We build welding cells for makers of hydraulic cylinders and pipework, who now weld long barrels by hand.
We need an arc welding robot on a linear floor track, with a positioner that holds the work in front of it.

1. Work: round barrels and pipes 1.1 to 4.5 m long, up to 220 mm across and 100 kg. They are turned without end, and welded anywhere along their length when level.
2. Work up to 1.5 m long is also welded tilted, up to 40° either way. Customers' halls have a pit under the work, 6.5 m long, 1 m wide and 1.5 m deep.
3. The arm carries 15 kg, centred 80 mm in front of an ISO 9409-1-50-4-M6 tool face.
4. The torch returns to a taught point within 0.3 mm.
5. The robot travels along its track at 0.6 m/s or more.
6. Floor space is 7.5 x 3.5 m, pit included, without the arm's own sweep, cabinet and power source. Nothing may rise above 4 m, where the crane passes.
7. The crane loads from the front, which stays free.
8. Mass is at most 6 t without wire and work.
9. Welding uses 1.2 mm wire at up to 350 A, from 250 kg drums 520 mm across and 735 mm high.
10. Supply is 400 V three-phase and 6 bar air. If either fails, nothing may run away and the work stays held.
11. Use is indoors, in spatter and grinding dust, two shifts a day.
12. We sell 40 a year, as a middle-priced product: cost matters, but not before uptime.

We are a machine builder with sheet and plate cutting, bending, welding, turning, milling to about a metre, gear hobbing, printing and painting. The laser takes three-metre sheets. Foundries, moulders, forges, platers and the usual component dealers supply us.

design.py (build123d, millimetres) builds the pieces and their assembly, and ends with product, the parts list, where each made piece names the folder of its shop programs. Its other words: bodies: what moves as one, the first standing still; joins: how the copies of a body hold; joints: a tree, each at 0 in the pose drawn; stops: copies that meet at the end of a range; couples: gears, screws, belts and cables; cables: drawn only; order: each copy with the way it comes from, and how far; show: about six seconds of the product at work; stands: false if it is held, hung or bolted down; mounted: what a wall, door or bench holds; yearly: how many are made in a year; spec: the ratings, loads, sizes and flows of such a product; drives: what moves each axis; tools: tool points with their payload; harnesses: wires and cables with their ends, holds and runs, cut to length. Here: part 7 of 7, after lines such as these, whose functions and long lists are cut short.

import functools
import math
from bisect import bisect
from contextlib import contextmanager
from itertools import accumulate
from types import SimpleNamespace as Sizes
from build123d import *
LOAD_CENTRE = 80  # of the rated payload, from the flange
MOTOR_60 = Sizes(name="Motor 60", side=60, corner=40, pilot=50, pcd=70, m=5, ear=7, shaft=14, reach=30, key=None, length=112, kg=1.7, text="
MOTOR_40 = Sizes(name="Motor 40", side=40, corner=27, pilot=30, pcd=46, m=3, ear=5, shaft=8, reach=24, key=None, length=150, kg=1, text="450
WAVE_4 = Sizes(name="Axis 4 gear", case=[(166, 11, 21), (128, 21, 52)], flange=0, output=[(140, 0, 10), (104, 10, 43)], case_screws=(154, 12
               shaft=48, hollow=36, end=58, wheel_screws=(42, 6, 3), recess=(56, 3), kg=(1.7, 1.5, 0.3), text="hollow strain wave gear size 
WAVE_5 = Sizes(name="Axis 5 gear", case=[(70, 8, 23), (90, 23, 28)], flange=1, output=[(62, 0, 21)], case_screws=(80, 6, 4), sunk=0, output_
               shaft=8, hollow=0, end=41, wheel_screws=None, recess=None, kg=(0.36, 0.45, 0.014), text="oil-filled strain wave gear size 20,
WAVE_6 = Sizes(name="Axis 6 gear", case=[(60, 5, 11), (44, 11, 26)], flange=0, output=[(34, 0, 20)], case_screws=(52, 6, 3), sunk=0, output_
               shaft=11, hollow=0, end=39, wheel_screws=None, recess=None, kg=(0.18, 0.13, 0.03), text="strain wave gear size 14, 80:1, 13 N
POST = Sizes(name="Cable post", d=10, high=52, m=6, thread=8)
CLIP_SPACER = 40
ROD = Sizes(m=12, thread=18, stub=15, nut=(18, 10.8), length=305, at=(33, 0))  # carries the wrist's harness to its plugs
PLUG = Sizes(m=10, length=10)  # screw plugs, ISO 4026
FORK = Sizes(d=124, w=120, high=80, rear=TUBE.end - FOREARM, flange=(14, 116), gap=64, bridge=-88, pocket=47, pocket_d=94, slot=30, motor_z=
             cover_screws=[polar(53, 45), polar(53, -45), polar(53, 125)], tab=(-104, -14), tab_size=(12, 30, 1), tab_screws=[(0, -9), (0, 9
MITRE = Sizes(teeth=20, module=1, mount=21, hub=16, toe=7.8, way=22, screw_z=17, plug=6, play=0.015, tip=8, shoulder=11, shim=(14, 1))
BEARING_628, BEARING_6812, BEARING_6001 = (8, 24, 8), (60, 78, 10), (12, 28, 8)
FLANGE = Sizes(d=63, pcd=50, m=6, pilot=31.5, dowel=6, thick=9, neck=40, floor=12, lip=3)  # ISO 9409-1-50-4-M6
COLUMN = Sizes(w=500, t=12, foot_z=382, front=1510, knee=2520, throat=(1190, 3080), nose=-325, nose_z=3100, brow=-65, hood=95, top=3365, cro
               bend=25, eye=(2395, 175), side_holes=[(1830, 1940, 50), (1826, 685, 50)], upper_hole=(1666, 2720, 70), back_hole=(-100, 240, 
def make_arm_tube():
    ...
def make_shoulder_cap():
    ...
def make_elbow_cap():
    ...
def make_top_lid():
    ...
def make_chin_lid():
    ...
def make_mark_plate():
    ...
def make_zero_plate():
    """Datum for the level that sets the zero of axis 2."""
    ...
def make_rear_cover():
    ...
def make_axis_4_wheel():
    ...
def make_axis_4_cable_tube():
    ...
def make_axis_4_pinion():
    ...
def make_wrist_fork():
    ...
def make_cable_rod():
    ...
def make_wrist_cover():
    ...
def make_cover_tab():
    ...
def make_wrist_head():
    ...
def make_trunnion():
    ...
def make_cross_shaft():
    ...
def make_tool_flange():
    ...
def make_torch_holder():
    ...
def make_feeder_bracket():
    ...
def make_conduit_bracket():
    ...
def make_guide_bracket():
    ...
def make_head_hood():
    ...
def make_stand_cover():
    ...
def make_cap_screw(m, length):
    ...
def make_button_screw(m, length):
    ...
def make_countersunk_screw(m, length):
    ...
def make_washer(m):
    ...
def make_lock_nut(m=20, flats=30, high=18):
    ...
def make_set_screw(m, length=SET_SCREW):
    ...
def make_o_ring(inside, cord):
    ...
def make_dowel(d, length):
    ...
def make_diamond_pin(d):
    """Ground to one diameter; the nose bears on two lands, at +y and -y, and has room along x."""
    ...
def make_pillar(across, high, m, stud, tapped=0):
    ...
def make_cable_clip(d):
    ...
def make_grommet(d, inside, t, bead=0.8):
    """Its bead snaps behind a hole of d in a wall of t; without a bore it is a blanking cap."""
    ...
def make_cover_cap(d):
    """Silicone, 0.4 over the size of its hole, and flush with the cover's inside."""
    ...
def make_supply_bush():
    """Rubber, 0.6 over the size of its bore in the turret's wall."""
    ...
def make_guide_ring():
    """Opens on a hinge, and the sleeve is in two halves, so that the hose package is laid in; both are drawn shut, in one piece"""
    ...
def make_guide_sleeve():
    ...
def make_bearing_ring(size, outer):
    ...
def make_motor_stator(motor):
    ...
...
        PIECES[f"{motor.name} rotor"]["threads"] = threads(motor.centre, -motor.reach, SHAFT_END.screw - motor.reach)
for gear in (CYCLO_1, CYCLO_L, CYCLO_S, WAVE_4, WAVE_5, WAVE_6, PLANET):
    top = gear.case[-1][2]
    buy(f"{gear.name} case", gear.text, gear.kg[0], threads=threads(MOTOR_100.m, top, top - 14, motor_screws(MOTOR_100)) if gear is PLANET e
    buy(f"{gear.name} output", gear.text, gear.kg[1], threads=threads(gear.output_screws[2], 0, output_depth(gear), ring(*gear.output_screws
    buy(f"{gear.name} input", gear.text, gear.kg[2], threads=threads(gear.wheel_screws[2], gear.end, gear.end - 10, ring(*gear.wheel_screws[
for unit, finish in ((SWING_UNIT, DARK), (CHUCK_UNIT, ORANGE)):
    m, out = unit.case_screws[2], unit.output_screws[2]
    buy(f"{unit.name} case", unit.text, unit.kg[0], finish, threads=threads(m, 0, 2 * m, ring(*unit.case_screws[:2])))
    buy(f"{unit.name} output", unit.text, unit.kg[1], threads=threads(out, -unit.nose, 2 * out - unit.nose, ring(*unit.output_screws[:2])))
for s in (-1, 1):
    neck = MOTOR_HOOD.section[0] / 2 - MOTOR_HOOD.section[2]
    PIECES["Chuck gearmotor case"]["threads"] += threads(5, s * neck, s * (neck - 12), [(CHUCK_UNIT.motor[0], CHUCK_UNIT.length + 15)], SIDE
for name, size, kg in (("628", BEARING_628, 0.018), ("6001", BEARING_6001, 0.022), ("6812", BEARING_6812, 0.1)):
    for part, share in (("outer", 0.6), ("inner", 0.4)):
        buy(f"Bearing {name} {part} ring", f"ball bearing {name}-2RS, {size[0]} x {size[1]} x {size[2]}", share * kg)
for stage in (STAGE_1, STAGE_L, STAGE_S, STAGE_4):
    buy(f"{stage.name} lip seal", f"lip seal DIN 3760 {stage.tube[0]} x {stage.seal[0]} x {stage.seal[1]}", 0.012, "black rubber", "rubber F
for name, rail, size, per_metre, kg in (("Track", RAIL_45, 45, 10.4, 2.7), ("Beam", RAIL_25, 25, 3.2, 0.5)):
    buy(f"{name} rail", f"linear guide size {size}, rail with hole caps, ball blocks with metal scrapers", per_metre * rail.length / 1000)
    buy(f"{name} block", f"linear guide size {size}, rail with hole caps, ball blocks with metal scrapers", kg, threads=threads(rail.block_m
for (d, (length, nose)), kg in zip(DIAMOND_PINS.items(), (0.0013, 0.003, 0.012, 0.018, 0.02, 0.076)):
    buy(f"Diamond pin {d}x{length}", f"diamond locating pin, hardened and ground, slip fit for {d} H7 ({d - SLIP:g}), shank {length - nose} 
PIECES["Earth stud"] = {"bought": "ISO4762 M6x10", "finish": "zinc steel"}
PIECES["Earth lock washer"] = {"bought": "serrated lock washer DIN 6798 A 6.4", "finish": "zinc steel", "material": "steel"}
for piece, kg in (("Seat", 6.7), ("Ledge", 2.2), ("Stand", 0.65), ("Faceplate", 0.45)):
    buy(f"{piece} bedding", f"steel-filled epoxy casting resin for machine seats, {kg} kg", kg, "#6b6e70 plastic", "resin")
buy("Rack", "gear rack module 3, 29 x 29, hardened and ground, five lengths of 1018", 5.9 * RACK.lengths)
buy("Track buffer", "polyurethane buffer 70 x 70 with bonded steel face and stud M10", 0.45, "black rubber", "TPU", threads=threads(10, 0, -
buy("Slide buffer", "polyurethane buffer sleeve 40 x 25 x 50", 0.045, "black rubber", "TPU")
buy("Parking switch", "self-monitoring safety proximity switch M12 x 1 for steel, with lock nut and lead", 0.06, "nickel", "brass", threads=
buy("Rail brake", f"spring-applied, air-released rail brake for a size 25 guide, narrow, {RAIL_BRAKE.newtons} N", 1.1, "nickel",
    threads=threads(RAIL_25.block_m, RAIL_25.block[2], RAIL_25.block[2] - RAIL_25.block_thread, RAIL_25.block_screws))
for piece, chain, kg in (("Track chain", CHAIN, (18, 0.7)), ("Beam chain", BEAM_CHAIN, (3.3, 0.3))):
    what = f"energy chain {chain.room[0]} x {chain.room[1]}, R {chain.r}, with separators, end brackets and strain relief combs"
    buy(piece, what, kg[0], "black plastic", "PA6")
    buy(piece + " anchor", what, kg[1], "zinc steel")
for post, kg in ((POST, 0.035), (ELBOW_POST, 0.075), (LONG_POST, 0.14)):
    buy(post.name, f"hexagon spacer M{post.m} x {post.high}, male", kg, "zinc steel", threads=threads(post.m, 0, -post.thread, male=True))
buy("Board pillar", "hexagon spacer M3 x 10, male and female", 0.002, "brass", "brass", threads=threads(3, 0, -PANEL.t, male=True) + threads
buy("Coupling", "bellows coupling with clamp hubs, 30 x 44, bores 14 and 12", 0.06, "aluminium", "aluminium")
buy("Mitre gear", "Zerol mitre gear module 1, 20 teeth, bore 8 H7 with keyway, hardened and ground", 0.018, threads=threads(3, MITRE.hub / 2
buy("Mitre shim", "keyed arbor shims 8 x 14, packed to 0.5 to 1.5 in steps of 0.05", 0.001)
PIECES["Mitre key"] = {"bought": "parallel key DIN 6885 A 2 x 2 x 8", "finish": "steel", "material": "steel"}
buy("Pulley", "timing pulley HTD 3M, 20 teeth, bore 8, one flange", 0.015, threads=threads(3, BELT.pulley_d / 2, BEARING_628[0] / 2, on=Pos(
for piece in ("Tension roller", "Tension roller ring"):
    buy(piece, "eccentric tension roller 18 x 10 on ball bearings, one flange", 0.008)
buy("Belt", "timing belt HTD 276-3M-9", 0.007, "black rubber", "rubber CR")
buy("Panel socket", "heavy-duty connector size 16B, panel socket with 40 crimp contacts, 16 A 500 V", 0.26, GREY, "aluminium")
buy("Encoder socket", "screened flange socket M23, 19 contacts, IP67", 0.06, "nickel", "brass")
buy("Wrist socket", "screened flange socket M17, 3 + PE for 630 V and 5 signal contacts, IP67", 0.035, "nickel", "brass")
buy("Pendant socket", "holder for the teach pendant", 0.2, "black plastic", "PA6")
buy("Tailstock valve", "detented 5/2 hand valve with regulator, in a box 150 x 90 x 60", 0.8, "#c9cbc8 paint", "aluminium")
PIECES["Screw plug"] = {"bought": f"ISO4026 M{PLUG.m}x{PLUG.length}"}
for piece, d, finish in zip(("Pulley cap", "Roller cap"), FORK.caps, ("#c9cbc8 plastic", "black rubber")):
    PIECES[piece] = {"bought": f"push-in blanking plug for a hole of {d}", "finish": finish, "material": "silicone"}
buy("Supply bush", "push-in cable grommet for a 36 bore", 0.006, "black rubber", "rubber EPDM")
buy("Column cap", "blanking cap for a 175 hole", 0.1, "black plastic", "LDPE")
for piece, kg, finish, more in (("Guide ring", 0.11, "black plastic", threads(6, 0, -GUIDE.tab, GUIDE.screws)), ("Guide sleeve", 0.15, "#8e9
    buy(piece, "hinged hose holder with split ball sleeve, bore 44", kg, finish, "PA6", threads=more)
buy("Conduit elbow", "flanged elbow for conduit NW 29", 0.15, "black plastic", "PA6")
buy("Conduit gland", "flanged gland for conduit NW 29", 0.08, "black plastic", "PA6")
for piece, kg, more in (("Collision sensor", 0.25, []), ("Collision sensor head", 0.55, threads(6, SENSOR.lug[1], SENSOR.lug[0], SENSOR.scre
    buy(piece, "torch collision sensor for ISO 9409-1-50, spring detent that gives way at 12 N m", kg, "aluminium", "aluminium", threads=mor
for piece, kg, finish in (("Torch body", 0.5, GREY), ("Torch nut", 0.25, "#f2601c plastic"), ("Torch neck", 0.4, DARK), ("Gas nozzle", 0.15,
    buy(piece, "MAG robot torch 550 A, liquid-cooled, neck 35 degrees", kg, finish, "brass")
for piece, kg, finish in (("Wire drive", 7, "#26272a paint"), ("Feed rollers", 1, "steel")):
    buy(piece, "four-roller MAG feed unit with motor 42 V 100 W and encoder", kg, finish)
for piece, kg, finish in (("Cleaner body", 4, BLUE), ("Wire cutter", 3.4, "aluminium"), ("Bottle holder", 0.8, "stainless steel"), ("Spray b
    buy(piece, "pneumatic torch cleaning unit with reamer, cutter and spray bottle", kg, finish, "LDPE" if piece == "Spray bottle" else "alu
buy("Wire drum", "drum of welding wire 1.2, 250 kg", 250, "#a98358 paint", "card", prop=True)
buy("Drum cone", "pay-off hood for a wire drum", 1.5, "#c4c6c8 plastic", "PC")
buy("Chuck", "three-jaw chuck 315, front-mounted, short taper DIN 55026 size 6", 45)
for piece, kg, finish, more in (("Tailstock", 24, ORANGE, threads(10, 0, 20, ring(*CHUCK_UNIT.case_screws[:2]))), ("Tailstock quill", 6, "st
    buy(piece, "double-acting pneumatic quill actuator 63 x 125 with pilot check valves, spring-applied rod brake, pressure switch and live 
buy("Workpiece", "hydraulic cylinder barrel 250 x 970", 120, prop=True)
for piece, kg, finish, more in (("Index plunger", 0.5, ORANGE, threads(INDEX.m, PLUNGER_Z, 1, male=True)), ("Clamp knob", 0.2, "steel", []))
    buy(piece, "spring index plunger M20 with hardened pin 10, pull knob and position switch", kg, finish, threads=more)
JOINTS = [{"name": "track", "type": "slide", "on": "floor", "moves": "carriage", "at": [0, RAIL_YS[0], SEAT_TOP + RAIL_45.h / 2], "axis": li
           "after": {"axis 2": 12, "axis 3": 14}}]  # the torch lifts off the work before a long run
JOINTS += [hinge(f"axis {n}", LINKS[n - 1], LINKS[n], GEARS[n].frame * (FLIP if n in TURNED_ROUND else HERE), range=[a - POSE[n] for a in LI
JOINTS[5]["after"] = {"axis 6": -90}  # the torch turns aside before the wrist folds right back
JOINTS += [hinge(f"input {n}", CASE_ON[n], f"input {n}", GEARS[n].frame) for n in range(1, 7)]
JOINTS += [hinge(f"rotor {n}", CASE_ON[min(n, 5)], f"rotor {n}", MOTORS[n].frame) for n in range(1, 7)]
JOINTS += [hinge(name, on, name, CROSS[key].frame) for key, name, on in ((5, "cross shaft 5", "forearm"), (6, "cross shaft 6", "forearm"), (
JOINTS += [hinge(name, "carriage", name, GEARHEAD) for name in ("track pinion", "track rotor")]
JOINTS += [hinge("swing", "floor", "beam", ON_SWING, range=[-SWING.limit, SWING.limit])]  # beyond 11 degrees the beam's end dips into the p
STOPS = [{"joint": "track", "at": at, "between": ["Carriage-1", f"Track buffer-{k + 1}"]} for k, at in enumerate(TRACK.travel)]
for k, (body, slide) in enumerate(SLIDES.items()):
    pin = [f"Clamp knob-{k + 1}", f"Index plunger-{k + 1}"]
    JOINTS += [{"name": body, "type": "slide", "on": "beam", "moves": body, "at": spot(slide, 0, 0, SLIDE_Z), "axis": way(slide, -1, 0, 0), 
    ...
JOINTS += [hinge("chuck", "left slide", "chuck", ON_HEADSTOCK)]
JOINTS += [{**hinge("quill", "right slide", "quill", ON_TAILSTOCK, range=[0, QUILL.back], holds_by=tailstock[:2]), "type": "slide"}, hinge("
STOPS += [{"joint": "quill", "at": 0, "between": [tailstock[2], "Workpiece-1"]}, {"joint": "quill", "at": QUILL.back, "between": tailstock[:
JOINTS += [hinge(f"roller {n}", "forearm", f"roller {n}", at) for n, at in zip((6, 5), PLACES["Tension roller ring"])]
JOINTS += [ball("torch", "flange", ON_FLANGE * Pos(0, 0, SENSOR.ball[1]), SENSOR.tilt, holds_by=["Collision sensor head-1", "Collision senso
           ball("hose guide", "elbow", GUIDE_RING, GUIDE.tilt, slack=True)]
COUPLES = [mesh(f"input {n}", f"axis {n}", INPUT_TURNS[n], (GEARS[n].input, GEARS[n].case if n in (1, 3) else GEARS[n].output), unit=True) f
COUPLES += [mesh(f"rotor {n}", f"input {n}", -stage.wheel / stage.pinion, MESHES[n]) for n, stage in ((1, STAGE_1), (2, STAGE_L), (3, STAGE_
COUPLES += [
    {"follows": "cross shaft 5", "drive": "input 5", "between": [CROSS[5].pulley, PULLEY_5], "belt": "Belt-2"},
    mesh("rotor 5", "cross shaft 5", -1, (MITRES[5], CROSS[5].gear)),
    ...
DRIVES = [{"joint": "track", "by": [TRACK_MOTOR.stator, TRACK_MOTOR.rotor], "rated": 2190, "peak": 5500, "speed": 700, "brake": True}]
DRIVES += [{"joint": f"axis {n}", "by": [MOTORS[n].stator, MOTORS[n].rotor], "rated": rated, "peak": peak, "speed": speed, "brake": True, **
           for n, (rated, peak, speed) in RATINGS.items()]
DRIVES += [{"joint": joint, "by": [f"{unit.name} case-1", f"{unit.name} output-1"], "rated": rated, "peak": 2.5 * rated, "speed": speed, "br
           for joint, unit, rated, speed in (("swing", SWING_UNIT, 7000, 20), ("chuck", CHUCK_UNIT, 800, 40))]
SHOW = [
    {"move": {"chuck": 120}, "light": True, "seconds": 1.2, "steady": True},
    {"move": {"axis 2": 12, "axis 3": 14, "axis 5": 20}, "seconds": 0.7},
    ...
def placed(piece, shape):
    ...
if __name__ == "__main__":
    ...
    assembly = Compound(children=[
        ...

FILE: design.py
        *placed("Bearing 6001 inner ring", make_bearing_ring(BEARING_6001, outer=False)),  # Bearing 6001 inner ring
        *placed("Axis 4 pinion", make_axis_4_pinion()),  # Axis 4 pinion
        *placed("Set screw M4", make_set_screw(4)),  # Set screw M4
        *placed("O-ring 123x2.5", make_o_ring(123, 2.5)),  # O-ring 123x2.5
        *placed("Axis 4 gear case", make_reducer_case(WAVE_4)),  # Axis 4 gear case
        *placed("Axis 4 gear output", make_reducer_output(WAVE_4)),  # Axis 4 gear output
        *placed("Axis 4 gear input", make_reducer_input(WAVE_4)),  # Axis 4 gear input
        *placed("Axis 4 wheel", make_axis_4_wheel()),  # Axis 4 wheel
        *placed("Axis 4 cable tube", make_axis_4_cable_tube()),  # Axis 4 cable tube
        *placed("Motor 60 stator", make_motor_stator(MOTOR_60)),  # Motor 60 stator
        *placed("Motor 60 brake", make_motor_brake(MOTOR_60)),  # Motor 60 brake
        *placed("Motor 60 encoder", make_motor_encoder(MOTOR_60)),  # Motor 60 encoder
        *placed("Motor 60 rotor", make_motor_rotor(MOTOR_60)),  # Motor 60 rotor
        *placed("Coupling", make_coupling()),  # Coupling
        *placed("Diamond pin 8x35", make_diamond_pin(8)),  # Diamond pin 8x35
        *placed("Washer M10", make_washer(10)),  # Washer M10
        *placed("Clip spacer", make_pillar(POST.d, CLIP_SPACER, POST.m, POST.thread, 10)),  # Clip spacer
        *placed("Cable clip 14", make_cable_clip(14)),  # Cable clip 14
        *placed("Arm tube", make_arm_tube()),  # Arm tube
        *placed("Dowel 6x16", make_dowel(6, 16)),  # Dowel 6x16
        *placed("Diamond pin 6x16", make_diamond_pin(6)),  # Diamond pin 6x16
        *placed("Wrist fork", make_wrist_fork()),  # Wrist fork
        *placed("O-ring 26x2", make_o_ring(26, 2)),  # O-ring 26x2
        *placed("Motor 40 stator", make_motor_stator(MOTOR_40)),  # Motor 40 stator
        *placed("Motor 40 brake", make_motor_brake(MOTOR_40)),  # Motor 40 brake
        *placed("Motor 40 encoder", make_motor_encoder(MOTOR_40)),  # Motor 40 encoder
        *placed("Motor 40 rotor", make_motor_rotor(MOTOR_40)),  # Motor 40 rotor
        *placed("Mitre gear", make_mitre_gear()),  # Mitre gear
        *placed("Mitre shim", make_mitre_shim()),  # Mitre shim
        *placed("Mitre key", make_mitre_key()),  # Mitre key
        *placed("Set screw M3", make_set_screw(3)),  # Set screw M3
        *placed("Cross shaft", make_cross_shaft()),  # Cross shaft
        *placed("Bearing 628 outer ring", make_bearing_ring(BEARING_628, outer=True)),  # Bearing 628 outer ring
        *placed("Bearing 628 inner ring", make_bearing_ring(BEARING_628, outer=False)),  # Bearing 628 inner ring
        *placed("Pulley", make_pulley()),  # Pulley
        *placed("Cable rod", make_cable_rod()),  # Cable rod
        *placed("Rod nut", make_lock_nut(ROD.m, *ROD.nut)),  # Rod nut
        *placed("Wrist head", make_wrist_head()),  # Wrist head
        *placed("Axis 6 gear case", make_reducer_case(WAVE_6)),  # Axis 6 gear case
        *placed("Axis 6 gear output", make_reducer_output(WAVE_6)),  # Axis 6 gear output
        *placed("Axis 6 gear input", make_reducer_input(WAVE_6)),  # Axis 6 gear input
        *placed("Axis 5 gear case", make_reducer_case(WAVE_5)),  # Axis 5 gear case
        *placed("Axis 5 gear output", make_reducer_output(WAVE_5)),  # Axis 5 gear output
        *placed("Axis 5 gear input", make_reducer_input(WAVE_5)),  # Axis 5 gear input
        *placed("Trunnion", make_trunnion()),  # Trunnion
        *placed("Bearing 6812 outer ring", make_bearing_ring(BEARING_6812, outer=True)),  # Bearing 6812 outer ring
        *placed("Bearing 6812 inner ring", make_bearing_ring(BEARING_6812, outer=False)),  # Bearing 6812 inner ring
        *placed("Wrist grease plug", make_set_screw(MITRE.plug, MITRE.plug)),  # Wrist grease plug
        *placed("Belt", make_belt()),  # Belt
        *placed("Tension roller", make_tension_roller()),  # Tension roller
        *placed("Tension roller ring", make_tension_roller_ring()),  # Tension roller ring
        *placed("Wrist cover", make_wrist_cover()),  # Wrist cover
        *placed("Cover tab", make_cover_tab()),  # Cover tab
        *placed("Pulley cap", make_cover_cap(FORK.caps[0])),  # Pulley cap
        *placed("Roller cap", make_cover_cap(FORK.caps[1])),  # Roller cap
        *placed("Tool flange", make_tool_flange()),  # Tool flange
        *placed("Diamond pin 4x16", make_diamond_pin(4)),  # Diamond pin 4x16
        *placed("Supply bush", make_supply_bush()),  # Supply bush
        *placed("Cable clip 29", make_cable_clip(29)),  # Cable clip 29
        *placed("Conduit elbow", make_conduit_fitting(bent=True)),  # Conduit elbow
        *placed("Conduit bracket", make_conduit_bracket()),  # Conduit bracket
        *placed("Conduit gland", make_conduit_fitting(bent=False)),  # Conduit gland
        *placed("Shoulder cap", make_shoulder_cap()),  # Shoulder cap
        *placed("Elbow cap", make_elbow_cap()),  # Elbow cap
        *placed("Zero plate", make_zero_plate()),  # Zero plate
        *placed("Top lid", make_top_lid()),  # Top lid
        *placed("Chin lid", make_chin_lid()),  # Chin lid
        *placed("Mark plate", make_mark_plate()),  # Mark plate
        *placed("Screw plug", make_set_screw(PLUG.m, PLUG.length)),  # Screw plug
        *placed("Rear cover", make_rear_cover()),  # Rear cover
        *placed("Head hood", make_head_hood()),  # Head hood
        *placed("Feeder bracket", make_feeder_bracket()),  # Feeder bracket
        *placed("Wire drive", make_wire_drive()),  # Wire drive
        *placed("Feed rollers", make_feed_rollers()),  # Feed rollers
        *placed("Guide bracket", make_guide_bracket()),  # Guide bracket
        *placed("Guide ring", make_guide_ring()),  # Guide ring

        *placed("Guide sleeve", make_guide_sleeve()),  # Guide sleeve
        *placed("Dowel", make_dowel(FLANGE.dowel, 12)),  # Dowel
        *placed("Collision sensor", make_collision_sensor()),  # Collision sensor
        *placed("Collision sensor head", make_collision_sensor_head()),  # Collision sensor head
        *placed("Torch holder", make_torch_holder()),  # Torch holder
        *placed("Torch body", make_torch_body()),  # Torch body
        *placed("Torch nut", make_torch_nut()),  # Torch nut
        *placed("Torch neck", make_torch_neck()),  # Torch neck
        *placed("Gas nozzle", make_gas_nozzle()),  # Gas nozzle
        *placed("Column cap", make_grommet(COLUMN.eye[1], 0, COLUMN.t)),  # Column cap
        *placed("Wire drum", make_wire_drum()),  # Wire drum
        *placed("Drum cone", make_drum_cone()),  # Drum cone
        *placed("Workpiece", make_workpiece()),  # Workpiece
        *placed("Stand cover", make_stand_cover()),  # Stand cover
        *placed("Button screw M3x6", make_button_screw(3, 6)),  # Button screw M3x6
        *placed("Button screw M3x8", make_button_screw(3, 8)),  # Button screw M3x8
        *placed("Button screw M4x8", make_button_screw(4, 8)),  # Button screw M4x8
        *placed("Button screw M4x10", make_button_screw(4, 10)),  # Button screw M4x10
        *placed("Button screw M4x12", make_button_screw(4, 12)),  # Button screw M4x12
        *placed("Button screw M5x10", make_button_screw(5, 10)),  # Button screw M5x10
        *placed("Button screw M5x12", make_button_screw(5, 12)),  # Button screw M5x12
        *placed("Button screw M6x10", make_button_screw(6, 10)),  # Button screw M6x10
        *placed("Button screw M6x16", make_button_screw(6, 16)),  # Button screw M6x16
        *placed("Button screw M8x16", make_button_screw(8, 16)),  # Button screw M8x16
        *placed("Cap screw M3x12", make_cap_screw(3, 12)),  # Cap screw M3x12
        *placed("Cap screw M3x16", make_cap_screw(3, 16)),  # Cap screw M3x16
        *placed("Cap screw M4x12", make_cap_screw(4, 12)),  # Cap screw M4x12
        *placed("Cap screw M4x16", make_cap_screw(4, 16)),  # Cap screw M4x16
        *placed("Cap screw M4x20", make_cap_screw(4, 20)),  # Cap screw M4x20
        *placed("Cap screw M5x16", make_cap_screw(5, 16)),  # Cap screw M5x16
        *placed("Cap screw M5x20", make_cap_screw(5, 20)),  # Cap screw M5x20
        *placed("Cap screw M5x65", make_cap_screw(5, 65)),  # Cap screw M5x65
        *placed("Cap screw M6x10", make_cap_screw(6, 10)),  # Cap screw M6x10
        *placed("Cap screw M6x12", make_cap_screw(6, 12)),  # Cap screw M6x12
        *placed("Cap screw M6x16", make_cap_screw(6, 16)),  # Cap screw M6x16
        *placed("Cap screw M6x20", make_cap_screw(6, 20)),  # Cap screw M6x20
        *placed("Cap screw M6x25", make_cap_screw(6, 25)),  # Cap screw M6x25
        *placed("Cap screw M6x35", make_cap_screw(6, 35)),  # Cap screw M6x35
        *placed("Cap screw M8x16", make_cap_screw(8, 16)),  # Cap screw M8x16
        *placed("Cap screw M8x20", make_cap_screw(8, 20)),  # Cap screw M8x20
        *placed("Cap screw M8x25", make_cap_screw(8, 25)),  # Cap screw M8x25
        *placed("Cap screw M8x35", make_cap_screw(8, 35)),  # Cap screw M8x35
        *placed("Cap screw M8x40", make_cap_screw(8, 40)),  # Cap screw M8x40
        *placed("Cap screw M10x35", make_cap_screw(10, 35)),  # Cap screw M10x35
        *placed("Cap screw M10x40", make_cap_screw(10, 40)),  # Cap screw M10x40
        *placed("Cap screw M10x50", make_cap_screw(10, 50)),  # Cap screw M10x50
        *placed("Cap screw M12x40", make_cap_screw(12, 40)),  # Cap screw M12x40
        *placed("Cap screw M12x45", make_cap_screw(12, 45)),  # Cap screw M12x45
        *placed("Cap screw M12x70", make_cap_screw(12, 70)),  # Cap screw M12x70
        *placed("Cap screw M16x50", make_cap_screw(16, 50)),  # Cap screw M16x50
        *placed("Cap screw M16x55", make_cap_screw(16, 55)),  # Cap screw M16x55
        *placed("Cap screw M16x80", make_cap_screw(16, 80)),  # Cap screw M16x80
        *placed("Cap screw M20x40", make_cap_screw(20, 40)),  # Cap screw M20x40
        *placed("Cap screw M20x60", make_cap_screw(20, 60)),  # Cap screw M20x60
        *placed("Countersunk screw M5x20", make_countersunk_screw(5, 20)),  # Countersunk screw M5x20
    ])

product = {
    "name": "Overhead arc welding robot on a floor track, with beam positioner",
    "yearly": 40,
    "pieces": PIECES,
    "bodies": BODIES,
    "joins": JOINS,
    "joints": JOINTS,
    "stops": STOPS,
    "couples": COUPLES,
    "drives": DRIVES,
    "tools": [{"on": "Tool flange-1", "at": spot(ON_FLANGE, z=LOAD_CENTRE), "payload_kg": 15}],
    "harnesses": HARNESSES,
    "cables": HOSES,
    "order": BENCHES[0],
    "show": SHOW,
    "stands": False,
    "mounted": [*sleepers, "Floor plate-1"],
    "spec": {"volts": 400, "grams": 5430000},  # the arm's 235 kg, and an estimate for the rest: column 1150, track and carriage 1650, positioner and beam 2065, pit plates 330; without drum and work
}
